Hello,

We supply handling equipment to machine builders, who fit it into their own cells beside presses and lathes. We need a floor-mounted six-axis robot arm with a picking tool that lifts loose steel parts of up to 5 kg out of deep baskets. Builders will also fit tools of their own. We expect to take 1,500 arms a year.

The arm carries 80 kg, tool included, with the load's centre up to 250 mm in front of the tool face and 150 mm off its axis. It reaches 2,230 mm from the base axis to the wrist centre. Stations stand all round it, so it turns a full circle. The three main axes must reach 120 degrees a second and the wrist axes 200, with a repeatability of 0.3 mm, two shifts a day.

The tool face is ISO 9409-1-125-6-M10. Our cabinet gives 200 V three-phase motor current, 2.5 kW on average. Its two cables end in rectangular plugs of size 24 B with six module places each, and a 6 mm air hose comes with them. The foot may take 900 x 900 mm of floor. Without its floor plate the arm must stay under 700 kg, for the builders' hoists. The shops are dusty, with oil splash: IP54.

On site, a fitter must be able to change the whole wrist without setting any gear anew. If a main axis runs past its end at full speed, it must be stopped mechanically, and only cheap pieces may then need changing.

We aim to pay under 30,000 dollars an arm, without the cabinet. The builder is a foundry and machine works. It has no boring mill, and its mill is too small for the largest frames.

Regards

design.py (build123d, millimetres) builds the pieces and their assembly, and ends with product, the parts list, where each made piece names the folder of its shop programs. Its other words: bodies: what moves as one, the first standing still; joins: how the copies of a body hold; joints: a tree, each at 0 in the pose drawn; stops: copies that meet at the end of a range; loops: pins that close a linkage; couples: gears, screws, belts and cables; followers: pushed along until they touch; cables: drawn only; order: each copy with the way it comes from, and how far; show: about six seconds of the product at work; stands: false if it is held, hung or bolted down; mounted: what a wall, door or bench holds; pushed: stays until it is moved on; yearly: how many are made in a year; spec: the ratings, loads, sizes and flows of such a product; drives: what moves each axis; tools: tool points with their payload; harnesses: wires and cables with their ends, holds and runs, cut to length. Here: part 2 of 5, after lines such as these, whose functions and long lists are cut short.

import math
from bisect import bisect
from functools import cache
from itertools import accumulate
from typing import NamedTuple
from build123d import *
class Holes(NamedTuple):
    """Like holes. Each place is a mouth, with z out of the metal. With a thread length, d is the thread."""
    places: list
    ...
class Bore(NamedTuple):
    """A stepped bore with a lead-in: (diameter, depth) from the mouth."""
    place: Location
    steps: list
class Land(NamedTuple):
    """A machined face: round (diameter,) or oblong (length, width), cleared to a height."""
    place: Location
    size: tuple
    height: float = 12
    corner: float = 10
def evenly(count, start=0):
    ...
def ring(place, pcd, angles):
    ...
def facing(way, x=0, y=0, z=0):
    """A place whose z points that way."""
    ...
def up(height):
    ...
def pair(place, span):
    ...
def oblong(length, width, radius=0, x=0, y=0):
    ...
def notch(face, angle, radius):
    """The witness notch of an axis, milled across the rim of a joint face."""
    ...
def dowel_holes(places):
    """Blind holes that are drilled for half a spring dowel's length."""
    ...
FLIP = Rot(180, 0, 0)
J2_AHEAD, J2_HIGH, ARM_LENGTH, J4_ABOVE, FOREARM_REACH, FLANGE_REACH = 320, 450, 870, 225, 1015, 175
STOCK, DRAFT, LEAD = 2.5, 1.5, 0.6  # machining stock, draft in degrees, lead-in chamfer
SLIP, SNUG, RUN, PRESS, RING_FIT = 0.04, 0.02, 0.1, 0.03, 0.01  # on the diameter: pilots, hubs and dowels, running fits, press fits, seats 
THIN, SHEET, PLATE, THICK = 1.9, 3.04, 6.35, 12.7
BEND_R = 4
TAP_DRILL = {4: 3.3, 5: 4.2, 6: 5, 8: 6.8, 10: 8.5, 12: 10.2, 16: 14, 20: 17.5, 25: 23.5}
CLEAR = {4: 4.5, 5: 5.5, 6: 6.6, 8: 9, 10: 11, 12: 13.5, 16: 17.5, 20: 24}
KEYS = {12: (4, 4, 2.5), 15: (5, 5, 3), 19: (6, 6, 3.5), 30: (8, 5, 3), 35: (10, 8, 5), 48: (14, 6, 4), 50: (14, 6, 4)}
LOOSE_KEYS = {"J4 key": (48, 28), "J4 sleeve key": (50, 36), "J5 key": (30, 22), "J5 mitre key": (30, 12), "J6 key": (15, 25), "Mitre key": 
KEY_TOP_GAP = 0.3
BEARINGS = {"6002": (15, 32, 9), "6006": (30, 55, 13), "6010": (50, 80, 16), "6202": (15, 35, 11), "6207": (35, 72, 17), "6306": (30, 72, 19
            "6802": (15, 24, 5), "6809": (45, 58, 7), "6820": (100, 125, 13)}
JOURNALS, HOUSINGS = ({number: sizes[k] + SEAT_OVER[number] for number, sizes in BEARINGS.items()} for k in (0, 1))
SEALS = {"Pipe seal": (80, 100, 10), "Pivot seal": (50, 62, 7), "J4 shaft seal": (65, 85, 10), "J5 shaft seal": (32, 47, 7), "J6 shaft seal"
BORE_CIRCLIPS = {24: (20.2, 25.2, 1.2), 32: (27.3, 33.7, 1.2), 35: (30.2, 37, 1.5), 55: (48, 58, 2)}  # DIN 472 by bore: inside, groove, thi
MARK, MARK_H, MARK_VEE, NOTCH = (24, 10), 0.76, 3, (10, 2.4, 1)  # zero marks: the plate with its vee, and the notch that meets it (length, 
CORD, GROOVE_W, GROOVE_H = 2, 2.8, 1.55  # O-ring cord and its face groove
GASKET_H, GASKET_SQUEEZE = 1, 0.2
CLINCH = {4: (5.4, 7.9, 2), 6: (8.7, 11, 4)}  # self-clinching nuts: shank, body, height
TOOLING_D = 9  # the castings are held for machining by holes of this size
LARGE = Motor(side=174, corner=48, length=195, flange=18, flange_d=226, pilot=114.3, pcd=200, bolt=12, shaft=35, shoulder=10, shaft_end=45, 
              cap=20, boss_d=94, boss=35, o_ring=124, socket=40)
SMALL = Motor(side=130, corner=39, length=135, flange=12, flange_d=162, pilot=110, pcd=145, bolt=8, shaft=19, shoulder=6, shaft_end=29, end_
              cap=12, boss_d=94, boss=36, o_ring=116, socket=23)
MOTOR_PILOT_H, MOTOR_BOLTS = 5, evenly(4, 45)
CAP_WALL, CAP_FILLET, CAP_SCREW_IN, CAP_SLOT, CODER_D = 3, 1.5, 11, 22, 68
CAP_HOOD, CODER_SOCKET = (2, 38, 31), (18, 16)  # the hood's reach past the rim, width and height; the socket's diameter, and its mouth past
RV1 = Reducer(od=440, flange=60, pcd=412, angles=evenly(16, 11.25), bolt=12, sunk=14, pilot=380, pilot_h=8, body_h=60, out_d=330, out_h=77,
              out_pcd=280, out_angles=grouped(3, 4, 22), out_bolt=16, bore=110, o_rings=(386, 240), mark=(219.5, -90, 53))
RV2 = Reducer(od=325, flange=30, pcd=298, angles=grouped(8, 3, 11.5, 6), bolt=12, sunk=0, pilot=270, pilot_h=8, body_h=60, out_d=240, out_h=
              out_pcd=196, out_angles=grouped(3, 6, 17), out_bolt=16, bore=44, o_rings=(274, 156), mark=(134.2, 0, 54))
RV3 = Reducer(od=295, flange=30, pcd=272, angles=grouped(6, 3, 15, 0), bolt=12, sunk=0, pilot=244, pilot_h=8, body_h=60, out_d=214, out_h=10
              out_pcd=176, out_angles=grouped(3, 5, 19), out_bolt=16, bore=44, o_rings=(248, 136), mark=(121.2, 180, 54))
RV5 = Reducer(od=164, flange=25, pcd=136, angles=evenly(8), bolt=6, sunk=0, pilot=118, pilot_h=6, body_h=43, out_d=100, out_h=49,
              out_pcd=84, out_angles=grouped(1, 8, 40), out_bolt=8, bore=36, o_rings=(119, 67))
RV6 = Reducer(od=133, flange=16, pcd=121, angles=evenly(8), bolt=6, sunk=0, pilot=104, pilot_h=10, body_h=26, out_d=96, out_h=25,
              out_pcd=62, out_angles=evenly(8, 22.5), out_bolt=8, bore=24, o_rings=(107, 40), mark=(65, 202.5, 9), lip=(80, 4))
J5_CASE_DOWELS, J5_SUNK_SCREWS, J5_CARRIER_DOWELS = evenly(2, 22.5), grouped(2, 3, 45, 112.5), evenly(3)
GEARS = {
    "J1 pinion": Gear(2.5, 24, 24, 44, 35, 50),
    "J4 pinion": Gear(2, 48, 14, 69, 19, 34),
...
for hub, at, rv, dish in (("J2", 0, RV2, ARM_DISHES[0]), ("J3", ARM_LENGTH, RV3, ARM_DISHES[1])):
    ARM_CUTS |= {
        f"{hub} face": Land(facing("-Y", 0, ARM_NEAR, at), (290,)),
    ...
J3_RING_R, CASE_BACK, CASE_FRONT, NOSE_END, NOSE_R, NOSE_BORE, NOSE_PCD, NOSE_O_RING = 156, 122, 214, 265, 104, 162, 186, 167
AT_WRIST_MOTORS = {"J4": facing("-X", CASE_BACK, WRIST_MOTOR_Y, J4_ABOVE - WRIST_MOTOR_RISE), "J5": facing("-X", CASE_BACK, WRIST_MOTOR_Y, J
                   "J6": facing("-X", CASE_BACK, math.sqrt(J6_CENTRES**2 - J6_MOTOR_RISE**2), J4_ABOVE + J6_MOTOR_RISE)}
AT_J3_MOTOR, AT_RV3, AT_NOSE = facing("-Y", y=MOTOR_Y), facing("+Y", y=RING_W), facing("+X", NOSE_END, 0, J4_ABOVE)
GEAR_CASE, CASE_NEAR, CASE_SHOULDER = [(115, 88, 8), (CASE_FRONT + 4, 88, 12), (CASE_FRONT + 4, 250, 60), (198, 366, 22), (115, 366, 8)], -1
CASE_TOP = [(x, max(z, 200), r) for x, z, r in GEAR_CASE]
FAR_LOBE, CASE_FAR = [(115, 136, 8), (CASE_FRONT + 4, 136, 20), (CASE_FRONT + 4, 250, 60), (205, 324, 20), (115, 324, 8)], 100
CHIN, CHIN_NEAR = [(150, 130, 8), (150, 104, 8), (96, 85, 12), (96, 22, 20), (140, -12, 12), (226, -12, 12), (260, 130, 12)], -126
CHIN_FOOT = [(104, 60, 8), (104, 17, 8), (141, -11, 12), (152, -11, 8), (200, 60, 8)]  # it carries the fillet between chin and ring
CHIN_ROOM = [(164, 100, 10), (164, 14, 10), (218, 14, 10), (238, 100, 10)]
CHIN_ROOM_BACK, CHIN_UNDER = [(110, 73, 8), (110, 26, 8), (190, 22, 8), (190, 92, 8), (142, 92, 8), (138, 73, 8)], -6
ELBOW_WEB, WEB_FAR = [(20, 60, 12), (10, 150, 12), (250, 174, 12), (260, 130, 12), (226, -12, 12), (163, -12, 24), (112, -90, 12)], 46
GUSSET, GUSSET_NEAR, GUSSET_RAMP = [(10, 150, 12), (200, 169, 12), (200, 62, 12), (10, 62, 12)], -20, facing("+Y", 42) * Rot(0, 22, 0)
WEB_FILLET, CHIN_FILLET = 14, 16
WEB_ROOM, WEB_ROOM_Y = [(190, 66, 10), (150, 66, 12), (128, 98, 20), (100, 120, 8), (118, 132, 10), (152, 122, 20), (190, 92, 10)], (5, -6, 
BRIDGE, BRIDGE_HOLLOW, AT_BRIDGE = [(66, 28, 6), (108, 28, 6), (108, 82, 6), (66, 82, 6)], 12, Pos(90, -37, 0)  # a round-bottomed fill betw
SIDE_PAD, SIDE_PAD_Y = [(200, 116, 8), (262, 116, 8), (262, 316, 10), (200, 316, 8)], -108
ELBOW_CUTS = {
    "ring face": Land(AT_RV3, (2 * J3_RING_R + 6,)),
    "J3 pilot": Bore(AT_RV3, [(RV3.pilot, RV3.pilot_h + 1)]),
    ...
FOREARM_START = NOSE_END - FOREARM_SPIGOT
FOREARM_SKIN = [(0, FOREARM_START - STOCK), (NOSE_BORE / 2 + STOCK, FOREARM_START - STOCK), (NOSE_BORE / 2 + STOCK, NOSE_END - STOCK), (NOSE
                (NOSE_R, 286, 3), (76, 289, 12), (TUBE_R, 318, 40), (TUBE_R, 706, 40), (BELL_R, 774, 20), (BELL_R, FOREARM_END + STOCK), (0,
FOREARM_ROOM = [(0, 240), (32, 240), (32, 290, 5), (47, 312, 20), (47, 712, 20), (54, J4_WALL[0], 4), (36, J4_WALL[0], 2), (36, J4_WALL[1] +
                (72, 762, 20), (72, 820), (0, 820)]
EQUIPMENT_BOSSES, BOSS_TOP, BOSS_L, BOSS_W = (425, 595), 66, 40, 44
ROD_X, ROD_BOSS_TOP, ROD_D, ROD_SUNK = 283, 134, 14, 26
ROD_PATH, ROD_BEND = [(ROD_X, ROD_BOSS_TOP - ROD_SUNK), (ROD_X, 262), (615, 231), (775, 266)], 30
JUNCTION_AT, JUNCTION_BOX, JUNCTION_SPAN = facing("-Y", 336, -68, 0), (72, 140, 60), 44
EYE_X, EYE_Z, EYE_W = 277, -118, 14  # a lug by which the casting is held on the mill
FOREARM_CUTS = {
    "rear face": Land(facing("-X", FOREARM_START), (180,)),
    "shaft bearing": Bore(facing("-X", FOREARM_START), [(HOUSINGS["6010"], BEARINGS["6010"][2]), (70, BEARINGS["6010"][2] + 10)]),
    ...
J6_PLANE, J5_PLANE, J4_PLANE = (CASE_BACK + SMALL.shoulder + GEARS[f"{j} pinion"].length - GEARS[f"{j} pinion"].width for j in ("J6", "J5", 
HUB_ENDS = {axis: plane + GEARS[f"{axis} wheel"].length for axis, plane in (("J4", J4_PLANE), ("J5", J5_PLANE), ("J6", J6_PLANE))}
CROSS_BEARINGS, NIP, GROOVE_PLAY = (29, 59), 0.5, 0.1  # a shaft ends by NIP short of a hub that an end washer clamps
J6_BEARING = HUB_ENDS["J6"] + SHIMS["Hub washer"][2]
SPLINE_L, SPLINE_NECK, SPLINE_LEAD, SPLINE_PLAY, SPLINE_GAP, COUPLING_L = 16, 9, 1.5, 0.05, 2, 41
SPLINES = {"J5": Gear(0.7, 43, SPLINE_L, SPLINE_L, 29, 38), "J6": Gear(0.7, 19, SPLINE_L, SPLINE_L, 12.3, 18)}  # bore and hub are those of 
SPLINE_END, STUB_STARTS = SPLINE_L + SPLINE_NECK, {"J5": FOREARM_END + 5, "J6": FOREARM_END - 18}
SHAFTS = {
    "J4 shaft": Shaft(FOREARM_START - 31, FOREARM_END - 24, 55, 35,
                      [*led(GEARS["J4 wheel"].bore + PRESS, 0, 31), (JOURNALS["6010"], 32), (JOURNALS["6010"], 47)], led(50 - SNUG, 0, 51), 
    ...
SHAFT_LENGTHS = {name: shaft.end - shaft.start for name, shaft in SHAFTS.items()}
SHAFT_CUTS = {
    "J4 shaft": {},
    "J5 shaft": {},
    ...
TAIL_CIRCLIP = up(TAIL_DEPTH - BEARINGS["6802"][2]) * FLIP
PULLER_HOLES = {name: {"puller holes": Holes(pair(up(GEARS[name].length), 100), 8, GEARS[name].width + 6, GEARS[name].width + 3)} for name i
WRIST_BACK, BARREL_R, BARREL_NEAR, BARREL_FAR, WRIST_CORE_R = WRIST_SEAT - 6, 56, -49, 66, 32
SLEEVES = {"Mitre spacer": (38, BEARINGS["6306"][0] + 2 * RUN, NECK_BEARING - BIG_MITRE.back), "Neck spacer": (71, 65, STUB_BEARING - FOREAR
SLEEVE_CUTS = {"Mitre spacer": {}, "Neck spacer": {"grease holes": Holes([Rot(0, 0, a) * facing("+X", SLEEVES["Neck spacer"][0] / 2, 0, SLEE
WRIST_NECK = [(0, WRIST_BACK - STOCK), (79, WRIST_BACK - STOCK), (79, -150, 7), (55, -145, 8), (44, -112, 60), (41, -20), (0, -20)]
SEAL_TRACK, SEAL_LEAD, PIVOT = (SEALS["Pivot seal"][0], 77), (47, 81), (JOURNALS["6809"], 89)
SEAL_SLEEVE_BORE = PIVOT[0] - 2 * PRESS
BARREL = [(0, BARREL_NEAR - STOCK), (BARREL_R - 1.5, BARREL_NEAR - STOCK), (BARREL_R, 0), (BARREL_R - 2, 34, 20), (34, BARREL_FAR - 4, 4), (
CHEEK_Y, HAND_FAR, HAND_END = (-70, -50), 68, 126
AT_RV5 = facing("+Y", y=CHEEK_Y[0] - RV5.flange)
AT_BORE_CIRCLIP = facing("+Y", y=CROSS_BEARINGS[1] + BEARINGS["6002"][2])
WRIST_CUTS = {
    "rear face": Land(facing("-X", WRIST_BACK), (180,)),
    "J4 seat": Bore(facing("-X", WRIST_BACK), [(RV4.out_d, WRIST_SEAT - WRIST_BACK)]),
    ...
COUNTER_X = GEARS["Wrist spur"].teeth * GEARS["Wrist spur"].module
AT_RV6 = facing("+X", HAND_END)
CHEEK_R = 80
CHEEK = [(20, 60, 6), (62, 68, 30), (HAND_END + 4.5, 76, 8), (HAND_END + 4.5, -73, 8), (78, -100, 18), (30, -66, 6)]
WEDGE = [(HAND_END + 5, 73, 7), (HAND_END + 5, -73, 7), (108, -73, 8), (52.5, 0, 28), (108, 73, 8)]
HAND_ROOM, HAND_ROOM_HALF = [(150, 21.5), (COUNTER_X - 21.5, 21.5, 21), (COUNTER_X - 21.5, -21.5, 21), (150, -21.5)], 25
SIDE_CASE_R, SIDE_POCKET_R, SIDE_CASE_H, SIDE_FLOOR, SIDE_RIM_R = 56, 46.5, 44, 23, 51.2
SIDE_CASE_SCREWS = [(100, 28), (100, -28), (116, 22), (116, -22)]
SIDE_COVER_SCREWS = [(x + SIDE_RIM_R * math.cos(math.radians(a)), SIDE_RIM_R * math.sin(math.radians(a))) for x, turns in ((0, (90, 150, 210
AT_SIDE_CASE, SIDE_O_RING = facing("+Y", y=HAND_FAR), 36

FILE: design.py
HAND_CUTS = {
    "cheek face": Land(facing("-Y", y=CHEEK_Y[0]), (170,)),
    "J5 pilot": Bore(facing("-Y", y=CHEEK_Y[0]), [(RV5.pilot, CHEEK_Y[1] - CHEEK_Y[0] + 0.5)]),
    "J5 case screws": Holes([place * FLIP for place in ring(AT_RV5 * up(RV5.flange), RV5.pcd, sorted(RV5.angles + J5_SUNK_SCREWS))], 6, 17, 14),
    "J5 dowels": dowel_holes([place * FLIP for place in ring(AT_RV5 * up(RV5.flange), RV5.pcd, J5_CASE_DOWELS)]),
    "end face": Land(AT_RV6, (170, 180)),
    "J6 pilot": Bore(AT_RV6, [(RV6.pilot, RV6.pilot_h + 1.5)]),
    "J6 case screws": Holes(ring(AT_RV6, RV6.pcd, RV6.angles), 6, 14, 11),
    "far face": Land(AT_SIDE_CASE * Pos(95, 0, 0), (100, 170)),
    "counter shaft": Bore(AT_SIDE_CASE * Pos(COUNTER_X, 0, 0), [(HOUSINGS["6002"], HAND_FAR - CROSS_BEARINGS[0]), (28, HAND_FAR - 22)]),
    "grease outlet": Holes([Pos(82.3, 0, 37.6) * Rot(0, -53, 0)], 10, 34, 10),
    "side case screws": Holes([AT_SIDE_CASE * Pos(x, y, 0) for x, y in SIDE_CASE_SCREWS], 6, 14, 11),
}
SIDE_CASE_CUTS = {
    "pivot": Bore(FLIP, [(SEALS["Pivot seal"][1], 7.5), (HOUSINGS["6809"], SEAL_LEAD[1] + BEARINGS["6809"][2] - HAND_FAR), (53, SIDE_FLOOR + 1)]),
    "hub hole": Bore(Pos(COUNTER_X, 0, SIDE_FLOOR), [(GEARS["Wrist spur"].hub + 2, SIDE_FLOOR + 1)]),
    "case screws": Holes([Pos(x, y, SIDE_FLOOR) for x, y in SIDE_CASE_SCREWS], CLEAR[6], SIDE_FLOOR + 1, seat=(11, 8)),
    "cover screws": Holes([Pos(x, y, SIDE_CASE_H) for x, y in SIDE_COVER_SCREWS], 4, 12, 9),
    "grease ports": Holes([facing(way, x, 0, (SIDE_FLOOR + SIDE_CASE_H) / 2) for way, x in (("-X", -SIDE_CASE_R), ("+X", COUNTER_X + SIDE_CASE_R))], 10, 16, 13),
}
J5_COVER_D, J5_COVER_H, J5_COVER_RECESS, J5_COVER_EDGE = 152, 20, 9, 4
J5_COVER_CUTS = {
    "screws": Holes(ring(up(J5_COVER_H), RV5.pcd, RV5.angles), CLEAR[6], J5_COVER_H + 1, seat=(11, 7)),
    "grease port": Holes([up(J5_COVER_H)], 10, 18, 14.5),
}

# ---------------------------------------------------------------- tool flange, ISO 9409-1-125-6-M10; z = 0 is its face
FLANGE_D, FLANGE_H, FLANGE_PCD, FLANGE_BORE, FLANGE_BORE_H = 160 - SLIP, 19, 125, 80, 8  # the rim is 160 h8, the bore 80 H7
FLANGE_SEAT = FLANGE_REACH - HAND_END - RV6.out_h
FLANGE_BOSS = RV6.lip[0] - SNUG
FLANGE_CUTS = {
    "centre bore": Bore(Location(), [(FLANGE_BORE, FLANGE_BORE_H)]),
    "witness notch": notch(up(-FLANGE_H) * FLIP, -RV6.mark[1], FLANGE_D / 2 - 2),
    "tool screws": Holes(ring(Location(), FLANGE_PCD, evenly(6)), 10, FLANGE_H + 6, FLANGE_H + 3),
    "dowel": Holes(ring(Location(), FLANGE_PCD, (90,)), 10, FLANGE_H + 1),
    "grease inlet": Holes([up(-FLANGE_BORE_H)], 10, FLANGE_SEAT - FLANGE_BORE_H + 6, FLANGE_SEAT - FLANGE_BORE_H + 3),
    "carrier screws": Holes(ring(up(-FLANGE_BORE_H), RV6.out_pcd, RV6.out_angles), CLEAR[8], FLANGE_SEAT - FLANGE_BORE_H + 1, seat=(14, 8.5)),
}

# ---------------------------------------------------------------- picking tool; z = 0 is the flange face
TOOL_PLATE = [(78, 30, 40), (26, 100, 60), (26, 176, 24), (-26, 176, 24), (-26, 100, 60), (-78, 30, 40), (-78, -40, 40), (-42, -108, 12), (42, -108, 12), (78, -40, 40)]
GRIPPER = [(0, 0), (44, 0), (44, 26, 3), (26, 30, 3), (26, 250), (50, 256), (50, 296, 3), (0, 296)]
GRIPPER_PCD, GRIPPER_GRIP, GRIPPER_PORT = 72, 20, Pos(-38, -8, 250)
CAMERA_AT, CAMERA, CAMERA_SPAN, GLAND_AT = Pos(0, -85, THICK) * Rot(0, 0, 90), (42, 40, 66), 56, Pos(0, 150, 0)
SPIGOT, SPIGOT_STUB = (FLANGE_BORE - SLIP, 6), (14, 12)  # it centres the tool in the flange's bore: diameter, height
TOOL_PLATE_CUTS = {
    "spigot": Holes([up(THICK)], SPIGOT_STUB[0], THICK + 1),
    "gripper and camera screws": Holes(ring(up(THICK), GRIPPER_PCD, evenly(4, 45)) + pair(CAMERA_AT, CAMERA_SPAN), 6, THICK + 5, THICK + 2.5),
    "dowel": Holes(ring(up(THICK), FLANGE_PCD, (90,)), 10 - PRESS, THICK + 1),
    "gland": Holes([GLAND_AT * up(THICK)], 25, THICK + 7, THICK + 3.5),
}


# ================================================================ sketches and features
def outline(points):
    """A face through corners (u, v) or (u, v, radius)."""
    if sum(a[0] * b[1] - b[0] * a[1] for a, b in zip(points, [*points[1:], points[0]])) < 0:
        points = points[::-1]
    corners, stretches = [Vector(p[0], p[1]) for p in points], []
    for k, p in enumerate(points):
        here = corners[k]
        if len(p) < 3:
            stretches.append((here, None, here))
            continue
        back, on = (corners[k - 1] - here).normalized(), (corners[(k + 1) % len(points)] - here).normalized()
        half = math.acos(back.dot(on)) / 2
        leg = p[2] / math.tan(half)
        stretches.append((here + back * leg, here + (back + on).normalized() * (p[2] / math.sin(half) - p[2]), here + on * leg))
    edges = []
    for (start, middle, end), (following, _, _) in zip(stretches, stretches[1:] + stretches[:1]):
        if middle is not None:
            edges.append(Edge.make_three_point_arc(start, middle, end))
        edges.append(Edge.make_line(end, following))
    return Face(Wire(edges))


def octagon(side, corner, radius):
    a, b = side / 2, side / 2 - corner
    return [(u, v, radius) for u, v in ((a, b), (b, a), (-b, a), (-a, b), (-a, -b), (-b, -a), (b, -a), (a, -b))]


def hexagon(flats):
    return [(flats / math.sqrt(3) * math.cos(math.radians(a)), flats / math.sqrt(3) * math.sin(math.radians(a))) for a in evenly(6)]


def turned(profile, place=Location()):
    """A solid of revolution about the z of place, from (radius, z) corners."""
    return place * Solid.revolve(Plane.XZ * outline(profile), 360, Axis.Z)


def rod(d, start, end, place=Location()):
    return place * Solid.make_cylinder(d / 2, end - start, Plane.XY.offset(start))


def tube(od, bore, start, end, place=Location()):
    return turned([(bore / 2, start), (od / 2, start), (od / 2, end), (bore / 2, end)], place)


def prism(points, start, end, place=Location()):
    return place * Solid.extrude(up(start) * outline(points), (0, 0, end - start))


def drafted(points, height, edge=0, draft=DRAFT):
    """An outline drawn up from z = 0 with draft, its top edge rounded."""
    solid = Solid.extrude_taper(outline(points), (0, 0, height), draft)
    return solid.fillet(edge, solid.faces().sort_by(Axis.Z)[-1].edges()) if edge else solid


def pad(points, start, end, edge=0, draft=DRAFT):
    """An outline in x and z, drawn with draft from y = start to y = end."""
    way = 1 if end < start else -1
    return facing("-Y" if way > 0 else "+Y", y=start) * drafted([(p[0], way * p[1], *p[2:]) for p in points], abs(end - start), edge, draft)


def boss(radius, height, place, edge=0, draft=DRAFT):
    return turned([(0, 0), (radius, 0), (radius - height * math.tan(math.radians(draft)), height, *([edge] if edge else [])), (0, height)], place)


def remove(*solids):
    add(solids, mode=Mode.SUBTRACT)


def blend(casting, radius, *solids):
    """Adds solids to a casting, with a fillet where they meet it."""
    add(solids)
    fillet(casting.edges(Select.NEW), radius)


def hole_profile(holes):
    r = (TAP_DRILL[holes.d] if holes.thread else holes.d) / 2
    step = (holes.d, holes.thread) if holes.thread else holes.seat
    mouth = [(step[0] / 2, 1), (step[0] / 2, -step[1]), (r, -step[1])] if step else [(r, 1)]
    return [(0, 1), *mouth, (r, -holes.depth), (0, -holes.depth - r / math.tan(math.radians(holes.point / 2)))]


def machine(cuts):
    """Takes a piece's faces, bores and holes off the part being built."""
    cutters = []
    for cut in cuts.values():
        if isinstance(cut, Land):
            remove(rod(cut.size[0], 0, cut.height, cut.place) if len(cut.size) == 1 else prism(oblong(*cut.size, cut.corner), 0, cut.height, cut.place))
        elif isinstance(cut, Bore):
            r, tops = cut.steps[0][0] / 2, [LEAD] + [depth for _, depth in cut.steps]
            walls = [(d / 2, -z) for (d, depth), top in zip(cut.steps, tops) for z in (top, depth)]
            cutters.append(turned([(0, 0.5), (r + LEAD + 0.5, 0.5), *walls, (0, -tops[-1])], cut.place))
        else:
            drill = turned(hole_profile(cut))
            cutters += [place * drill for place in cut.places]
    remove(*cutters)


def section(x, y0, y1, z0, z1, n, mid, slope):
    """A full, rounded outline across X. Both halves lean in from the parting, mid, by slope."""
    y, half, edges = (y0 + y1) / 2, (y1 - y0) / 2, []
    for high, power in zip((z1 - mid, z0 - mid), n):
        lean = min(slope * abs(high), 0.6 * half)
        turns = [k * math.pi / 400 for k in range(401)]
        rise = [abs(math.sin(t)) ** (2 / power) if 0 < k < 400 else 0 for k, t in enumerate(turns)]
        fine = [Vector(x, y + (half - lean * r) * math.copysign(abs(math.cos(t)) ** (2 / power), math.cos(t)), mid + high * r) for t, r in zip(turns, rise)]
        run = [0, *accumulate((b - a).length for a, b in zip(fine, fine[1:]))]
        spots = [(bisect(run, s := run[-1] * k / 16) - 1, s) for k in range(1, 16)]
        points = [fine[0], *(fine[i] + (fine[i + 1] - fine[i]) * ((s - run[i]) / (run[i + 1] - run[i])) for i, s in spots), fine[-1]]
        ways = [Vector(0, -lean, way * high).normalized() * (run[-1] / 16) for way in (1, -1)]
        edges.append(Edge.make_spline(points, ways, parameters=list(range(17)), scale=False))
    return Wire(edges)


def barrel_end(row, depth):
    """Rows that close an end round a joint's axis."""
    x, y0, y1, z0, z1, n, mid = row
    shares = [(f, 1 - (1 - f) ** 4 * 1.3) for f in (0.12, 0.2, 0.3, 0.4, 0.5, 0.6, 0.7, 0.8, 0.87, 0.93, 0.97, 0.99, 1)]
    return [(x + depth * (1 - math.sqrt(1 - f * f)), y0 * f, y1 * f, mid + (z0 - mid) * g, mid + (z1 - mid) * g, n, mid) for f, g in shares]


def even(rows):
    """Rows at even steps, on curves that pass through the given ones and never overshoot them."""
    flat = [(*r[:5], *(r[5] if isinstance(r[5], tuple) else (r[5], r[5])), r[6]) for r in rows]
    steps = [math.hypot(b[0] - a[0], max(abs(v - u) for u, v in zip(a[1:5], b[1:5]))) for a, b in zip(flat, flat[1:])]
    rates = [[(v - u) / h for u, v in zip(a, b)] for a, b, h in zip(flat, flat[1:], steps)]
    slopes = [rates[0], *([2 * p * q / (p + q) if p * q > 0 else 0 for p, q in zip(a, b)] for a, b in zip(rates, rates[1:])), rates[-1]]
    out, count = [], min(max(round(sum(steps) / 20), 8), 48)
    for i in range(count):
        s, k = i * sum(steps) / (count - 1), 0
        while k < len(steps) - 1 and s > steps[k]:
            s, k = s - steps[k], k + 1
        t, h = s / steps[k], steps[k]
        r = [(1 + 2 * t) * (1 - t) ** 2 * a + t * (1 - t) ** 2 * h * p + t * t * (3 - 2 * t) * b + t * t * (t - 1) * h * q for a, b, p, q in zip(flat[k], flat[k + 1], slopes[k], slopes[k + 1])]
        out.append((*r[:5], (r[5], r[6]), r[7]))
    return out


def lofted(rows):
    """A smooth solid up z through rows (z, x0, x1, y0, y1, fullness, parting), with draft along y."""
    rows = even(rows)
    near = [(rows[max(k - 1, 0)], rows[min(k + 1, len(rows) - 1)]) for k in range(len(rows))]
    steep = [min(math.hypot(1, max(abs(b[1] - a[1]), abs(b[2] - a[2])) / (b[0] - a[0])), 4) for a, b in near]
    return Solid.make_loft([Plane.ZX * section(*r, math.tan(math.radians(DRAFT)) * s) for r, s in zip(rows, steep)])


def keyway(bore, start, end):
    """The slot in a hub, toward +x."""
    width, height, sunk = KEYS[round(bore)]
    top = bore / 2 + height - sunk + KEY_TOP_GAP
    return prism(oblong(top, width, x=top / 2), start, end)


def key_place(shaft, z):
    """The floor of a key's seat on the +x side of a shaft."""
    return facing("+X", shaft / 2 - KEYS[shaft][2], 0, z)


def key(shaft, length, place=Location(), over=0):
    width, height, _ = KEYS[shaft]
    return prism(oblong(width, length, width / 2 - 0.01), 0, height + over, place)


def tooth_half_angle(module, teeth, r, backlash):
    """Half the angle that an involute tooth takes at radius r."""
    alpha = math.radians(PRESSURE_ANGLE)
    base = module * teeth / 2 * math.cos(alpha)
    here = math.acos(base / max(r, base))
    return (math.pi * module / 2 - backlash) / (module * teeth) + math.tan(alpha) - alpha - math.tan(here) + here


def toothed(gear, hole=False):
    """The outline of a spur gear or spline, with a tooth on +x, or of the hole that the spline slides in."""
    pitch = gear.module * gear.teeth / 2
    root, tip, thinned = (gear.bore / 2 - SLIP, pitch + 1.2 * gear.module, -SPLINE_PLAY) if hole else (pitch - 1.25 * gear.module, pitch + gear.module, BACKLASH / 2)
    foot = max(root, pitch * math.cos(math.radians(PRESSURE_ANGLE)))
    edges = []

    def point(k, r, side):
        a = 2 * math.pi * k / gear.teeth + side * tooth_half_angle(gear.module, gear.teeth, r, thinned)
        return Vector(r * math.cos(a), r * math.sin(a))

    for k in range(gear.teeth):
        for side in (-1, 1):
            edges.append(Edge.make_three_point_arc(*[point(k, r, side) for r in (foot, (foot + tip) / 2, tip)]))
            if foot > root:
                edges.append(Edge.make_line(point(k, root, side), point(k, foot, side)))
        edges += [Edge.make_line(point(k, tip, -1), point(k, tip, 1)), Edge.make_line(point(k, root, 1), point(k + 1, root, -1))]
    return Face(Wire(edges))


def face_groove(bore, z):
    """The groove for an O-ring of that bore in a face at z."""
    return tube(bore + CORD + GROOVE_W, bore + CORD - GROOVE_W, z - GROOVE_H, z + GROOVE_H)


def circlip_groove(bore):
    """The groove in a bore, upward from z = 0."""
    _, groove, thickness = BORE_CIRCLIPS[bore]
    return rod(groove, 0, thickness + GROOVE_PLAY)


def bent(path, thickness, width, radius=BEND_R):
    """The section of bent sheet along z: path is one face, and the metal lies to its left."""
    corners = [Vector(*p) for p in path]
    ways = [(b - a).normalized() for a, b in zip(corners, corners[1:])]
    lefts = [Vector(-w.Y, w.X) * thickness for w in ways]
    near, far = [tuple(corners[0])[:2]], [tuple(corners[0] + lefts[0])[:2]]
    for k, corner in enumerate(corners[1:-1]):
        turns_left = ways[k].cross(ways[k + 1]).Z > 0
        near.append((corner.X, corner.Y, radius + thickness * turns_left))
        far.append((*tuple(corner + lefts[k] + lefts[k + 1])[:2], radius + thickness * (not turns_left)))
    return prism(near + [tuple(corners[-1])[:2], tuple(corners[-1] + lefts[-1])[:2]] + far[::-1], *width)


# ================================================================ castings
@cache
def base_skin():
    with BuildPart() as skin:
        add(up(-STOCK) * drafted(octagon(2 * FOOT_HALF, FOOT_CORNER, 30), FOOT_H + STOCK, 5))
        blend(skin, 10, turned(BASE_DRUM))
        back = BOX_BACK - 5.6
        blend(skin, 5, up(-STOCK) * drafted(oblong(-back - 190, 2 * TUNNEL_HALF, 14, x=(back - 110) / 2), BOX_H + STOCK, 9))
        blend(skin, 4, up(-STOCK) * drafted(oblong(HOOD_FRONT - back, 2 * BOX_HALF, 14, x=(back + HOOD_FRONT) / 2), HOOD_H + STOCK, 8, 1.1))
        remove(boss(RV1.out_d / 2 - STOCK, BASE_H - J1_SEAT, facing("-Z", z=BASE_H + STOCK), draft=3))
        remove(up(BAY_Z) * drafted(oblong(80, BAY_W, 10, x=BAY_R + 40), BASE_H, draft=-DRAFT))
    return skin.part


@cache
def base_room():
    """The hollow under the deck, the cable tunnel and the panel's window."""
    with BuildPart() as room:
        add(up(-10) * drafted(oblong(-BOX_BACK - 134, 2 * (TUNNEL_HALF - BASE_WALL), 14, x=(BOX_BACK - 86) / 2), BOX_H - BASE_WALL + 10, 8))
        remove(rod(2 * DECK_R, BASE_DECK - STOCK, BASE_H))
        add(turned(BASE_ROOM))
        remove(up(BAY_Z - BASE_WALL) * drafted(oblong(80 + 2 * BASE_WALL, BAY_W + 2 * BASE_WALL, 10 + BASE_WALL, x=BAY_R + 40), BASE_H, draft=-DRAFT))
        remove(up(BASE_DECK - STOCK) * drafted(OUTLET_RIB, BASE_H - BASE_DECK, draft=-3))
        half = BOX_HALF - BASE_WALL
        add(up(-10) * drafted(oblong(HOOD_FRONT - BOX_BACK - 32, 2 * half, 14, x=(BOX_BACK + HOOD_FRONT) / 2 + 4), HOOD_H - HOOD_ROOF + 10, 8))
        add(prism(WINDOW, -12, 34, facing("+X", BOX_BACK)))
        remove(up(-10) * drafted(EARTH_PAD, EARTH_PAD_H + 10, 3, 1))
        add(rod(PIPE_D - 2 * STOCK, 100, J1_SEAT + STOCK))
    return room.part


def make_base():
    with BuildPart() as base:
        add(base_skin())
        remove(base_room())
        extrude(AT_DOG * outline(CHANNEL_WALL + [(x, -y) for x, y in CHANNEL_WALL[::-1]]), CHANNEL_H + 1, mode=Mode.SUBTRACT)
        machine(BASE_CUTS)
    return base.part


def crank_room(rv, place):
    """The grease chamber between a motor's seat and its reducer's three spur gears."""
    r, neck = rv.pilot / 2 - STOCK, LARGE.pilot / 2 - STOCK
    return turned([(0, MOTOR_Y - STOCK), (neck, MOTOR_Y - STOCK), (neck, -22, 5), (78, -20, 8), (r, CHAMBER_Y, 8), (r, RING_W + STOCK), (0, RING_W + STOCK)], place)


@cache
def turret_skin():
    axis = facing("+Y", J2_AHEAD, 0, J2_HIGH)
    with BuildPart() as rib:
        add(pad(HORSESHOE, 0, -110, draft=2))
        remove(pad(HORSESHOE_INSIDE, 0, -110, draft=-DRAFT))
        split(bisect_by=Plane(axis * up(-HORSESHOE_H) * Rot(-HORSESHOE_SLOPE, 0, 0)), keep=Keep.TOP)
        fillet(rib.faces().sort_by(Axis.Y)[0].edges(), 4)
    with BuildPart() as skin:
        add(turned(TABLE))
        blend(skin, 6, lofted(MOUND))
        add(pad(STOP_BLOCK, *STOP_BLOCK_Y, 3))
        add(boss(J2_RING_R, RING_W + STOCK, axis, draft=4).fuse(pad(NECK, 0, RING_W + STOCK, NECK_BLEND), rib.part))
        roots = skin.edges(Select.NEW)
        horseshoe_roots = [edge for edge in roots if edge.center().Y < 0 and edge.length > 50]
        neck_root = roots.filter_by(lambda edge: edge.center().Y > 0).sort_by(Axis.Z)[-1]
        fillet([*horseshoe_roots, neck_root], NECK_BLEND)
        add(pad(MOTOR_BOSS, 0, MOTOR_Y - STOCK, 2))
        add(pad(BRACKET_BOSS, *BRACKET_BOSS_Y, draft=1.2))
        add(pad(HORSESHOE_PAD, 0, -52, 2))
        add(pad(RING_TAB, 0, RING_W - 6, 2))
        add([pad(PIN_BOSS, 0, side * PIN_BOSS_HALF, 4) for side in (-1, 1)])
        add(pad(REAR_BLOCK, *REAR_BLOCK_Y, 3, 1.2))
    return skin.part

@cache
def turret_rooms():
    with BuildPart() as room:
        add(lofted(GEAR_ROOM))
        add(rod(LARGE.pilot - 2 * STOCK, -50, STOCK, AT_J1_MOTOR))
        add(rod(85, 290, PAD_Z + STOCK))
    return room.part, crank_room(RV2, facing("+Y", J2_AHEAD, 0, J2_HIGH))


def make_turret():
    with BuildPart() as turret:
        add(turret_skin())
        remove(*turret_rooms())
        machine(TURRET_CUTS)
    return turret.part


@cache
def arm_skin():
    with BuildPart() as skin:
        add(lofted(barrel_end(ARM_ROWS[0], ARM_HUBS[0]) + ARM_ROWS[1:-1] + barrel_end(ARM_ROWS[-1], -ARM_HUBS[1])[::-1]))
        add([pad(HUB_PAD, ARM_PARTING, y, 4, 2) for y in HUB_PAD_Y])
        for z, rv in ((0, RV2), (ARM_LENGTH, RV3)):
            add(boss(rv.out_d / 2 + 20, 140 - ARM_NEAR + STOCK, facing("-Y", 0, 140, z), 2, 10))
            remove(boss(rv.out_d / 2 - STOCK, ARM_SEAT - ARM_NEAR, facing("+Y", 0, ARM_NEAR - STOCK, z), draft=3))
        blend(skin, 5, pad(ARM_RAIL, 236, ARM_FAR + STOCK, 2, 3))
        blend(skin, 6, AT_LUG * pad(oblong(*ARM_LUG, 6), *ARM_LUG_Y, 3))
        add([pad(EDGE_PAD, ARM_PARTING, y, 3, 2) for y in EDGE_PAD_Y])
        add([Pos(0, -AT_REAR_PAD.position.Y, 0) * AT_REAR_PAD * pad(REAR_BOSS, ARM_PARTING, y, 3) for y in REAR_BOSS_Y])
    return skin.part


@cache
def arm_room():
    """The hollow of the beam, open into the dish of each hub."""
    with BuildPart() as rib:
        middle = AT_REAR_PAD.position.Z
        add([pad(oblong(240, ARM_RIB, y=middle), ARM_PARTING, y) for y in (ARM_NEAR, ARM_FAR)])
        remove(prism(ARM_RIB_WINDOW, middle - ARM_RIB, middle + ARM_RIB))
    with BuildPart() as room:
        add(lofted(ARM_ROOM))
        remove(rib.part, AT_LUG * pad(LUG_ROOT, *LUG_ROOT_Y, draft=-15))
        for z, r in zip((0, ARM_LENGTH), ARM_DISHES):
            add(turned([(0, 0), (r, 0, 5), (r + 2, 60), (0, 60)], facing("+Y", 0, ARM_WEB + STOCK, z)))
    return room.part


def make_lower_arm():
    with BuildPart() as arm:
        add(arm_skin())
        remove(arm_room())
        machine(ARM_CUTS)
    return arm.part


@cache
def elbow_skin():
    with BuildPart() as far:
        add(pad(FAR_LOBE, 0, CASE_FAR, 4))
        blend(far, WEB_FILLET, pad(ELBOW_WEB, 0, WEB_FAR, 8))
        blend(far, 6, boss(J3_RING_R, RING_W + STOCK, facing("+Y"), draft=3))
        blend(far, 7, pad(CHIN_FOOT, 4, -34))
        add(turned([(0, 190), (NOSE_R - 14, 190), (NOSE_R, 204, 8), (NOSE_R, NOSE_END + STOCK), (0, NOSE_END + STOCK)], facing("+X", z=J4_ABOVE)))
        fillet([edge for edge in far.edges(Select.NEW) if edge.center().Z < J4_ABOVE - 75 and edge.center().Y > 1], 6)
    with BuildPart() as gusset:
        add(pad(GUSSET, 0, GUSSET_NEAR, 8))
        split(bisect_by=Plane(GUSSET_RAMP), keep=Keep.TOP)
    with BuildPart() as near:
        add(pad(GEAR_CASE, 0, CASE_NEAR, 3))
        blend(near, CHIN_FILLET, pad(CHIN, 0, CHIN_NEAR, 4))
        blend(near, WEB_FILLET, gusset.part)
    with BuildPart() as seat:
        add(boss(122, 32, facing("-Y", y=4) * Rot(0, 0, 180), draft=52))
        blend(seat, 4, pad(oblong(168, 168, 14), 0, MOTOR_Y - STOCK, 2))
        add(pad(BRIDGE, 4, AT_BRIDGE.position.Y))
        remove(rod(BRIDGE_HOLLOW, 0, 100, AT_BRIDGE))
    with BuildPart() as skin:
        add(far.part)
        add(near.part)
        add(seat.part)
        add(pad(CASE_TOP, 0, CASE_SHOULDER, 6))
        add(pad(SIDE_PAD, 0, SIDE_PAD_Y - STOCK, 2))
    return skin.part


@cache
def elbow_rooms():
    """The wrist gears' chamber, the J3 chamber and the pocket in the chin."""
    with BuildPart() as room:
        r = NOSE_BORE / 2 - STOCK
        add(turned([(0, J6_PLANE - 6), (14, J6_PLANE - 6), (26, J6_PLANE - 2), (26, J6_PLANE + 3), (r, J6_PLANE + 3), (r, NOSE_END + STOCK), (0, NOSE_END + STOCK)], facing("+X", z=J4_ABOVE)))
        for axis, at in AT_WRIST_MOTORS.items():
            r, deep = SMALL.pilot / 2 - STOCK, SMALL.shoulder + GEARS[f"{axis} pinion"].length
            add(turned([(0, 8), (r, 8), (r, -deep - 4, 3), (20, -deep - 5, 3), (14, -deep - 12, 3), (0, -deep - 12)], at))
    with BuildPart() as chin:
        add([pad(CHIN_ROOM, WEB_FAR, CHIN_NEAR + 12, 5), pad(CHIN_ROOM_BACK, -28, CHIN_NEAR + 14, 5), pad(CHIN_ROOM_BACK, -28, -18, 7)])
        add([pad(WEB_ROOM, WEB_ROOM_Y[0], y, 7) for y in WEB_ROOM_Y[1:]])
    return room.part, crank_room(RV3, facing("+Y")), chin.part


def make_elbow_housing():
    with BuildPart() as elbow:
        add(elbow_skin())
        remove(*elbow_rooms())
        machine(ELBOW_CUTS)
        remove(AT_NOSE * face_groove(NOSE_O_RING, 0))
    return elbow.part


@cache
def forearm_skin():
    with BuildPart() as skin:
        add(turned(FOREARM_SKIN, facing("+X")))
        for plan, width, radius in (*[(oblong(BOSS_L, 30, 6, x, BOSS_TOP - 15), BOSS_W, 3) for x in EQUIPMENT_BOSSES],
                                    (oblong(EYE_W, 44, 4, EYE_X, EYE_Z + 11), 24, 2), (oblong(32, 70, 6, ROD_X, ROD_BOSS_TOP - 35), 34, 2)):
            blend(skin, radius, *[pad(plan, 0, side * width / 2, 3) for side in (-1, 1)])
        blend(skin, 6, pad(oblong(44, 66, 10, JUNCTION_AT.position.X), -20, JUNCTION_AT.position.Y, 3))
    return skin.part


def forearm_room():
    return turned(FOREARM_ROOM, facing("+X"))


def make_forearm():
    with BuildPart() as forearm:
        add(forearm_skin())
        remove(forearm_room())
        r = NOSE_BORE / 2 - SLIP / 2
        remove(turned([(r - LEAD - 4, FOREARM_START - 4), (120, FOREARM_START - 4), (120, NOSE_END), (r, NOSE_END), (r, FOREARM_START + LEAD)], facing("+X")))
        machine(FOREARM_CUTS)
    return forearm.part


@cache
def wrist_skin():
    with BuildPart() as skin:
        add(turned(WRIST_NECK, facing("+X")))
        blend(skin, 8, turned(BARREL, facing("+Y")))
    return skin.part


@cache
def wrist_room():
    with BuildPart() as room:
        add(turned([(0, WRIST_BACK - STOCK), (WRIST_CORE_R, WRIST_BACK - STOCK), (WRIST_CORE_R, -23), (22, -13), (0, -13)], facing("+X")))
        add(turned([(0, BARREL_NEAR - STOCK), (WRIST_CORE_R - 0.5, BARREL_NEAR - STOCK), (WRIST_CORE_R - 0.5, 24, 4), (12, 24), (12, PIVOT[1] + STOCK), (0, PIVOT[1] + STOCK)], facing("+Y")))
    return room.part


def make_wrist_body():
    with BuildPart() as wrist:
        add(wrist_skin())
        remove(wrist_room())
        pivot = PIVOT[0] / 2
        remove(turned([(pivot, BARREL_FAR), (45, BARREL_FAR), (45, PIVOT[1] + 4), (pivot - LEAD - 4, PIVOT[1] + 4), (pivot, PIVOT[1] - LEAD)], facing("+Y")))
        machine(WRIST_CUTS)
        remove(AT_BORE_CIRCLIP * circlip_groove(32))
    return wrist.part


@cache
def hand_skin():
    with BuildPart() as skin:
        add(boss(CHEEK_R, CHEEK_Y[1] - CHEEK_Y[0] + STOCK, facing("-Y", y=CHEEK_Y[1])))
        blend(skin, 2, pad(CHEEK, CHEEK_Y[1], CHEEK_Y[0] - 5, 5))
        add(pad(WEDGE, CHEEK_Y[1], HAND_FAR + STOCK, draft=1.1))
    return skin.part


def hand_room():
    return prism(HAND_ROOM, -HAND_ROOM_HALF, HAND_ROOM_HALF, facing("-Y"))


def make_tilting_housing():
    with BuildPart() as housing:
        add(hand_skin())
        remove(hand_room())
        machine(HAND_CUTS)
    return housing.part


# ================================================================ milled and turned pieces
def side_outline():
    return oblong(COUNTER_X + 2 * SIDE_CASE_R, 2 * SIDE_CASE_R, SIDE_CASE_R - 1, x=COUNTER_X / 2)


def side_pocket():
    return oblong(COUNTER_X + 2 * SIDE_POCKET_R, 2 * SIDE_POCKET_R, SIDE_POCKET_R - 1, x=COUNTER_X / 2)


def make_side_gear_case():
    with BuildPart() as case:
        extrude(outline(side_outline()), SIDE_CASE_H)
        extrude(up(SIDE_FLOOR) * outline(side_pocket()), SIDE_CASE_H, mode=Mode.SUBTRACT)
        machine(SIDE_CASE_CUTS)
        remove(Pos(COUNTER_X, 0, 0) * face_groove(SIDE_O_RING, 0))
    return case.part


def make_wrist_cover():
    r, seat = J5_COVER_D / 2, RV5.pilot / 2
    with BuildPart() as cover:
        revolve(Plane.XZ * outline([(0, 0), (r, 0), (r, J5_COVER_H, J5_COVER_EDGE), (0, J5_COVER_H)]))
        machine({"pilot": Bore(FLIP, [(2 * seat, J5_COVER_RECESS)]), **J5_COVER_CUTS})
    return cover.part


def make_tool_flange():
    with BuildPart() as flange:
        Cylinder(FLANGE_D / 2, FLANGE_H, align=(Align.CENTER, Align.CENTER, Align.MAX))
        chamfer(flange.edges().filter_by(GeomType.CIRCLE), LEAD)
        with Locations(up(-FLANGE_H)):
            Cylinder(FLANGE_BOSS / 2, FLANGE_SEAT - FLANGE_H, align=(Align.CENTER, Align.CENTER, Align.MAX))
        chamfer(flange.edges().filter_by(GeomType.CIRCLE).sort_by(Axis.Z)[0], LEAD)
        machine(FLANGE_CUTS)
    return flange.part


def make_tool_spigot():
    with BuildPart() as spigot:
        Cylinder(SPIGOT[0] / 2, SPIGOT[1], align=(Align.CENTER, Align.CENTER, Align.MAX))
        Cylinder((SPIGOT_STUB[0] + PRESS) / 2, SPIGOT_STUB[1], align=(Align.CENTER, Align.CENTER, Align.MIN))
        rims = spigot.edges().filter_by(GeomType.CIRCLE).sort_by(Axis.Z)
        chamfer([rims[0], rims[-1]], LEAD)
    return spigot.part


WHEEL_CIRCLIPS = {"J4 wheel": up(HUB_ENDS["J4"] - HUB_ENDS["J5"]), "J5 wheel": up(HUB_ENDS["J5"] - J6_BEARING)}


def gear_bores(gear):
    return {"bore": Bore(FLIP, [(gear.bore, gear.length + 1)])} | ({"recess": Bore(up(gear.length), [gear.recess])} if gear.recess else {})


def spur_gear(gear):
    with BuildPart() as spur:
        extrude(up(gear.length - gear.width) * toothed(gear), gear.width, dir=(0, 0, 1))
        Cylinder(gear.hub / 2, gear.length - gear.width, align=(Align.CENTER, Align.CENTER, Align.MIN))
        machine(gear_bores(gear))
        remove(keyway(gear.bore, -1, gear.length + 1))
    return spur.part


def make_j1_pinion():
    return spur_gear(GEARS["J1 pinion"])


def make_j4_pinion():
    return spur_gear(GEARS["J4 pinion"])


def make_j5_pinion():
    return spur_gear(GEARS["J5 pinion"])


def make_j6_pinion():
    return spur_gear(GEARS["J6 pinion"])


def bearing_wheel(name):
    """A wheel whose recess holds the next shaft's bearing behind a circlip."""
    with BuildPart() as wheel:
        add(spur_gear(GEARS[name]))
        remove(WHEEL_CIRCLIPS[name] * circlip_groove(round(GEARS[name].recess[0])))
        machine(PULLER_HOLES[name])
    return wheel.part


def make_j4_wheel():
    return bearing_wheel("J4 wheel")


def make_j5_wheel():
    return bearing_wheel("J5 wheel")


def make_j6_wheel():
    return spur_gear(GEARS["J6 wheel"])


def make_wrist_spur():
    return spur_gear(GEARS["Wrist spur"])


CENTRE_GEAR_FACE = up(CENTRE_GEAR.length - CENTRE_GEAR.width) * FLIP
CENTRE_GEAR_SCREWS = Holes(ring(CENTRE_GEAR_FACE, CENTRE_GEAR_PCD, evenly(6)), CLEAR[8], CENTRE_GEAR.width + 1, seat=(14.5, 9))
CENTRE_GEAR_HOLES = Holes(ring(CENTRE_GEAR_FACE, 168, evenly(3, 30)), TOOLING_D, CENTRE_GEAR.width + 1)  # they also let the grease through


def make_centre_gear():
    gear, seat = CENTRE_GEAR, BEARINGS["6820"][2]
    with BuildPart() as centre:
        extrude(up(gear.length - gear.width) * toothed(gear), gear.width, dir=(0, 0, 1))
        revolve(Plane.XZ * outline([(0, 0), (gear.hub / 2 - LEAD, 0), (gear.hub / 2, LEAD), (gear.hub / 2, seat), (CENTRE_GEAR_SHOULDER / 2, seat), (CENTRE_GEAR_SHOULDER / 2, gear.length), (0, gear.length)]))
        machine({**gear_bores(gear), "screws": CENTRE_GEAR_SCREWS, "holes": CENTRE_GEAR_HOLES})
    return centre.part


def make_cable_pipe():
    seat, track, top = (PIPE_D + PIPE_PRESS) / 2, PIPE_D / 2, PIPE_TOP - BASE_DECK
    with BuildPart() as pipe:
        revolve(Plane.XZ * outline([(PIPE_BORE / 2 + 1.5, 0), (seat - LEAD, 0), (seat, LEAD), (seat, J1_SEAT - BASE_DECK), (PIPE_STOCK / 2, J1_SEAT - BASE_DECK), (PIPE_STOCK / 2, top - PIPE_TRACK),
                                    (track, top - PIPE_TRACK), (track, top - LEAD), (track - LEAD, top), (PIPE_BORE / 2 + 1.5, top), (PIPE_BORE / 2, top - 1.5), (PIPE_BORE / 2, 1.5)]))
    return pipe.part


def spline_sizes(spline):
    """The diameters of a spline's tips and of its neck."""
    return spline.module * (spline.teeth + 2), round(spline.module * (spline.teeth - 2.5) - RUN, 1)


def spline_cut(spline, stock, lead):
    """What comes off the end of a bar round a spline, its lead-in and its neck."""
    tip, neck = spline_sizes(spline)
    with BuildPart() as cut:
        add(rod(stock + 2, 0, SPLINE_L))
        extrude(toothed(spline), SPLINE_L, dir=(0, 0, 1), mode=Mode.SUBTRACT)
        add(turned([(tip / 2 - lead, 0), (tip / 2 + 1, 0), (tip / 2 + 1, lead + 1)]))
        add(tube(stock + 2, neck, SPLINE_L, SPLINE_END))
    return cut.part


def coupling(spline):
    with BuildPart() as sleeve:
        Cylinder(spline.hub / 2, COUPLING_L, align=(Align.CENTER, Align.CENTER, Align.MIN))
        chamfer(sleeve.edges().filter_by(GeomType.CIRCLE).sort_by(Axis.Z)[-1], LEAD)
        with Locations(up(COUPLING_L)):
            CounterSinkHole(spline.bore / 2, spline.bore / 2 + SPLINE_LEAD + RUN, counter_sink_angle=90)
        extrude(toothed(spline, hole=True), COUPLING_L, dir=(0, 0, 1), mode=Mode.SUBTRACT)
    return sleeve.part


def make_j5_coupling():
    return coupling(SPLINES["J5"])


def make_j6_coupling():
    return coupling(SPLINES["J6"])


def drive_shaft(name):
    shaft, length = SHAFTS[name], SHAFT_LENGTHS[name]
    with BuildPart() as part:
        Cylinder(shaft.stock / 2, length, align=(Align.CENTER, Align.CENTER, Align.MIN))
        if shaft.bore:
            Hole(shaft.bore / 2)
        for end, place, corners in (("rear", Location(), shaft.rear), ("front", up(length) * FLIP, shaft.front)):
            if corners:
                remove(turned([*[(d / 2, z) for d, z in corners], (shaft.stock, corners[-1][1]), (shaft.stock, corners[0][1])], place))
            if end == shaft.spline:
                remove(place * spline_cut(SPLINES[name[:2]], shaft.stock, SPLINE_LEAD if end == "rear" else LEAD))
        if name == "J5 stub":
            remove(TAIL_CIRCLIP * circlip_groove(24))
        machine(SHAFT_CUTS[name])
        for key_name, z in shaft.keys.items():
            d, key_length = LOOSE_KEYS[key_name]
            remove(key(d, key_length, key_place(d, z % length)))
    return part.part


def make_j4_shaft():
    return drive_shaft("J4 shaft")


def make_j5_shaft():
    return drive_shaft("J5 shaft")


def make_j6_shaft():
    return drive_shaft("J6 shaft")


def make_j5_stub():
    return drive_shaft("J5 stub")


def make_j6_stub():
    return drive_shaft("J6 stub")


def make_cross_shaft():
    return drive_shaft("Cross shaft")


def plain_sleeve(name):
    od, bore, length = SLEEVES[name]
    with BuildPart() as sleeve:
        Cylinder(od / 2, length, align=(Align.CENTER, Align.CENTER, Align.MIN))
        machine({"bore": Bore(FLIP, [(bore, length + 1)]), **SLEEVE_CUTS[name]})
    return sleeve.part


def make_seal_sleeve():
    with BuildPart() as sleeve:
        revolve(Plane.XZ * outline([(d / 2, y - BARREL_FAR) for d, y in ((0, BARREL_FAR), (SEAL_TRACK[0], BARREL_FAR), SEAL_TRACK, SEAL_LEAD, (0, SEAL_LEAD[1]))]))
        machine({"bore": Bore(FLIP, [(SEAL_SLEEVE_BORE, PIVOT[1] - BARREL_FAR)])})
    return sleeve.part


def make_mitre_spacer():
    return plain_sleeve("Mitre spacer")


def make_neck_spacer():
    return plain_sleeve("Neck spacer")


def make_stop_pin():
    with BuildPart() as pin:
        Cylinder((STOP_PIN_D + PRESS) / 2, STOP_PIN_SUNK + STOP_PIN_H, align=(Align.CENTER, Align.CENTER, Align.MIN))
        chamfer(pin.edges().filter_by(GeomType.CIRCLE), LEAD)
    return pin.part


def make_j2_buffer():
    with BuildPart() as cup:
        Cylinder(BUFFER_D / 2, BUFFER_H, align=(Align.CENTER, Align.CENTER, Align.MIN))
        with Locations(up(BUFFER_H)):
            CounterBoreHole(CLEAR[10] / 2, BUFFER_D / 2 - BUFFER_WALL, BUFFER_H - BUFFER_FLOOR)
        machine(BUFFER_CUTS)
    return cup.part


def make_stop_bush():
    with BuildPart() as bush:
        Cylinder((BUSH_D - SLIP) / 2, BUSH_H, align=(Align.CENTER, Align.CENTER, Align.MIN))
        chamfer(bush.edges().filter_by(GeomType.CIRCLE).sort_by(Axis.Z)[0], LEAD)
        with Locations(up(BUSH_H)):
            Cylinder(BUSH_FLANGE[0] / 2, BUSH_FLANGE[1], align=(Align.CENTER, Align.CENTER, Align.MIN))
        Hole(BUSH_BORE / 2)
    return bush.part


# ================================================================ moulded caps
def cap_screws(motor):
    reach = (motor.side - motor.corner) / math.sqrt(2) - CAP_SCREW_IN
    return ring(Location(), 2 * reach, MOTOR_BOLTS)


def cap_hood(motor, wall):
    reach, width, height = motor.side / 2 + CAP_HOOD[0], CAP_HOOD[1], motor.cap + CAP_HOOD[2]
    return drafted(oblong(reach - 2 * wall, width - 2 * wall, 7 - wall, x=reach / 2), height - wall, 4.5 - wall, 2)


def cap_body(motor, wall=0):
    """Lid, hood and dome, blended into each other: the cap's outside, or a wall's thickness within it."""
    with BuildPart() as body:
        add(drafted(octagon(motor.side - 2 * wall, motor.corner - wall * (2 - math.sqrt(2)), 12 - wall), motor.cap - wall, 5 - wall, 3))
        dome = boss(motor.boss_d / 2 - wall, motor.boss, up(motor.cap - wall) * Rot(0, 0, 180), 7 - wall, 3)
        for feature in (cap_hood(motor, wall), dome):
            add(feature)
            fillet([edge for edge in body.edges(Select.NEW) if edge.center().Z > 0.5], CAP_FILLET + wall)
    return body.part


def cap_inside(motor):
    with BuildPart() as inside:
        add(cap_body(motor, CAP_WALL))
        remove(*[boss(4.8, motor.cap - 1, place * up(motor.cap - 1) * FLIP, draft=0.8) for place in cap_screws(motor)])
        fillet(inside.edges(Select.NEW).group_by(Axis.Z)[-1], CAP_FILLET)
    return inside.part


def cap_pins(motor):
    return [boss(CLEAR[4] / 2 + 0.3, motor.cap, place, draft=0.6) for place in cap_screws(motor)]


def coder_socket(motor):
    """Height of the coder's socket above the motor's rear face."""
    return motor.cap + CAP_SLOT / 2 + 2


def cap_slot(motor, gap=0):
    """The slot in the end of the hood, open toward the motor."""
    half, top = CAP_SLOT / 2 - gap, coder_socket(motor) + CAP_SLOT / 2 - gap
    foot = half + top * math.tan(math.radians(DRAFT))
    return prism([(foot, 0), (half, top, half - 0.5), (-half, top, half - 0.5), (-foot, 0)], CODER_D / 2 - 4, motor.side / 2 + CAP_HOOD[0] + 1, facing("+X"))


def coder_cap(motor):
    with BuildPart() as cap:
        add(cap_body(motor))
        remove(cap_inside(motor), *cap_pins(motor))
        remove(cap_slot(motor))
    return cap.part


def make_large_coder_cap():
    return coder_cap(LARGE)


def make_small_coder_cap():
    return coder_cap(SMALL)


# ================================================================ sheet and rod
def make_floor_plate():
    with BuildPart() as plate:
        extrude(outline(oblong(*FLOOR_PLATE, FLOOR_CORNER, FLOOR_PLATE_X)), FLOOR_H)
        chamfer(plate.edges().filter_by(Axis.Z, reverse=True), FLOOR_EDGE)
        with Locations(*[(x, y, FLOOR_H) for x, y in ANCHORS]):
            CounterSinkHole(CLEAR[20] / 2, CLEAR[20] / 2 + LEAD, counter_sink_angle=90)
        machine(FLOOR_CUTS)
    return plate.part


def make_stop_dog():
    with BuildPart() as dog:
        extrude(outline(DOG), DOG_H)
        Hole((BUSH_D + DOG_PLAY) / 2)
    return dog.part


def end_washer(od, bore, thickness):
    with BuildPart() as washer:
        Cylinder(od / 2, thickness, align=(Align.CENTER, Align.CENTER, Align.MIN))
        Hole(bore / 2)
    return washer.part


def make_j1_end_washer():
    return end_washer(*WASHERS["J1 end washer"])


def make_end_washer():
    return end_washer(*WASHERS["End washer"])


def guard_outline(top, bottom):
    """The guard seen along y, its roof ending at top and its two feet at bottom."""
    sill = GUARD_EDGE[0][1]
    feet = [p for a, b in GUARD_FEET for p in ((a, sill), (a, bottom), (b, bottom), (b, sill))]
    return [(p[0], top) if p[1] is None else p for p in GUARD_EDGE] + feet


GUARD_CUTS = {"clamp screws": Holes([p for c in GUARD_CLAMPS for p in pair(c, CLAMP_SPAN)], CLINCH[6][0], GUARD_SHEET + 1)}

def make_cable_guard():
    with BuildPart() as guard:
        foot, roof = PAD_Z + GUARD_SHEET, GUARD_TOP - GUARD_SHEET
        add(bent([(GUARD_Y + GUARD_FOOT, foot), (GUARD_Y, foot), (GUARD_Y, roof), (GUARD_Y + GUARD_ROOF, roof)], GUARD_SHEET, (-200, 200), GUARD_BEND_R).moved(facing("+X")))
        extrude(Plane.XZ * outline(guard_outline(GUARD_TOP + 1, PAD_Z - 1)), 100, both=True, mode=Mode.INTERSECT)
        remove(*[rod(CLEAR[6], -1, 5, Pos(x, y, PAD_Z)) for x, y in GUARD_SCREWS], *[rod(CLEAR[8], -5, 1, facing("+Y", x, GUARD_Y, z)) for x, z in GUARD_SPARE_HOLES])
        extrude(Plane.XZ * outline(oblong(*GUARD_TIE_SLOT)), 100, both=True, mode=Mode.SUBTRACT)
        machine(GUARD_CUTS)
    return guard.part


BRACKET_OUTLINE = oblong(BRACKET_W, BRACKET_Y[1] - BRACKET_Y[0], 8, BRACKET_X, sum(BRACKET_Y) / 2)
BRACKET_CUTS = {"clamp screws": Holes(pair(up(-BRACKET_Z) * TURRET_CLAMP, CLAMP_SPAN), 6, PLATE + 5, PLATE + 2.5)}


def make_clamp_bracket():
    with BuildPart() as bracket:
        extrude(outline(BRACKET_OUTLINE), PLATE)
        with Locations(*[(BRACKET_X, y) for y in BRACKET_SCREW_Y]):
            Hole(CLEAR[8] / 2)
        machine(BRACKET_CUTS)
    return bracket.part


def make_harness_cover():
    with BuildPart() as cover:
        add(bent([(-COVER_HALF, 0), (-COVER_INSIDE, 0), (-COVER_INSIDE, COVER_H), (COVER_INSIDE, COVER_H), (COVER_INSIDE, 0), (COVER_HALF, 0)], THIN, COVER_Z))
        remove(*[rod(CLEAR[6], -1, 5, facing("+Y", x, 0, z)) for x, z in COVER_SCREWS])
    return cover.part


def on_panel(y, z):
    """A place on the outside of the connector panel; its y runs across the base."""
    return facing("-X", PANEL_BACK - SHEET, y, z) * Rot(0, 0, 90)


def socket_screws(place):
    return [p for side in (-1, 1) for p in pair(place * Pos(side * SOCKET_ROWS / 2, 0, 0), SOCKET_SPAN)]


PANEL_CUTS = {
    "socket screws": Holes([p for y in SOCKETS.values() for p in socket_screws(on_panel(y, SOCKET_Z))] + pair(on_panel(0, BATTERY_Z), BATTERY_SPAN), CLINCH[4][0], SHEET + 1),
    "earth screw": Holes([on_panel(*EARTH_AT) * up(-SHEET) * FLIP], CLINCH[6][0], SHEET + 1),
    "air union": Holes([on_panel(*UNION_AT)], UNION_THREAD[0] + 0.5, SHEET + 1),
}
SHELF_CUTS = {"clamp screws": Holes([up(-SHELF_Z) * p for c in BASE_CLAMPS for p in pair(c, CLAMP_SPAN)], CLINCH[6][0], SHEET + 1)}
PANEL_OUTLINE = oblong(2 * PANEL_HALF, PANEL_Z[1] - PANEL_Z[0], 6, y=sum(PANEL_Z) / 2)
SHELF_OUTLINE = [(PANEL_BACK, -SHELF_HALF), (SHELF_END, -SHELF_HALF, 6), (SHELF_END, SHELF_HALF, 6), (PANEL_BACK, SHELF_HALF)]
PANEL_WINDOWS = [oblong(SOCKET_CUT, SOCKET_CUT_W, 3, y, SOCKET_Z) for y in SOCKETS.values()] + [oblong(BATTERY_BOX[0] + 1, BATTERY_BOX[1] + 1, 4, y=BATTERY_Z)]


def make_connector_panel():
    with BuildPart() as panel:
        extrude(Plane.YZ.offset(PANEL_BACK - SHEET) * outline(PANEL_OUTLINE), SHEET, dir=(1, 0, 0))
        remove(*[prism(window, -5, 1, facing("+X", PANEL_BACK)) for window in PANEL_WINDOWS])
        remove(*[rod(CLEAR[6], -5, 1, on_panel(y, z)) for y, z in PANEL_SCREWS])
        machine(PANEL_CUTS)
    return panel.part


def make_clamp_shelf():
    with BuildPart() as shelf:
        extrude(outline(SHELF_OUTLINE), SHEET)
        machine(SHELF_CUTS)
    return shelf.part


def gasket(outside, window, screws, screw):
    with BuildPart() as flat:
        extrude(outline(outside), GASKET_H)
        extrude(outline(window), GASKET_H, mode=Mode.SUBTRACT)
        with Locations(*screws):
            Hole(CLEAR[screw] / 2)
    return flat.part


def make_panel_gasket():
    return gasket(PANEL_OUTLINE, WINDOW, PANEL_SCREWS, 6)


def make_stop_pad():
    with BuildPart() as plate:
        extrude(outline(oblong(STOP_PAD, STOP_PAD, 4)), PLATE)
        with Locations(up(PLATE)):
            CounterSinkHole(CLEAR[6] / 2, PAD_SINK / 2, counter_sink_angle=90)
    return plate.part


MARK_OUTLINE = [(MARK_VEE / 2, MARK[1] / 2), (0, MARK[1] / 2 - MARK_VEE), (-MARK_VEE / 2, MARK[1] / 2), *oblong(*MARK, 1)[1:], oblong(*MARK, 1)[0]]


def make_zero_mark():
    with BuildPart() as mark:
        extrude(outline(MARK_OUTLINE), MARK_H)
    return mark.part


def make_side_cover():
    with BuildPart() as cover:
        extrude(outline(side_outline()), SHEET)
        with Locations(*SIDE_COVER_SCREWS):
            Hole(CLEAR[4] / 2)
    return cover.part


def make_side_gasket():
    return gasket(side_outline(), side_pocket(), SIDE_COVER_SCREWS, 4)


def make_tool_plate():
    with BuildPart() as plate:
        extrude(outline(TOOL_PLATE), THICK)
        with PolarLocations(FLANGE_PCD / 2, 6):
            Hole(CLEAR[10] / 2)
        machine(TOOL_PLATE_CUTS)
    return plate.part


def make_conduit_rod():
    with BuildPart() as carrier:
        with BuildLine(Plane.XZ):
            FilletPolyline(ROD_PATH, radius=ROD_BEND)
        with BuildSketch(Plane.XY.offset(ROD_PATH[0][1])), Locations((ROD_X, 0)):
            Circle(ROD_D / 2)
        sweep()
    return carrier.part


# ================================================================ bought units
def blind(places, d, depth):
    """Tapped holes of a bought unit."""
    return Holes(places, d, depth + 1, depth)


def motor_rooms(motor):
    """Radius of the air gap, and where the rotor's stack and the brake lie."""
    rear = -motor.length
    return round(0.27 * motor.side), (rear + 52, -26), (rear + 14, rear + 42)


def motor_taps(motor):
    return {"cap screws": blind([up(-motor.length) * FLIP * p for p in cap_screws(motor)], 4, 12)}
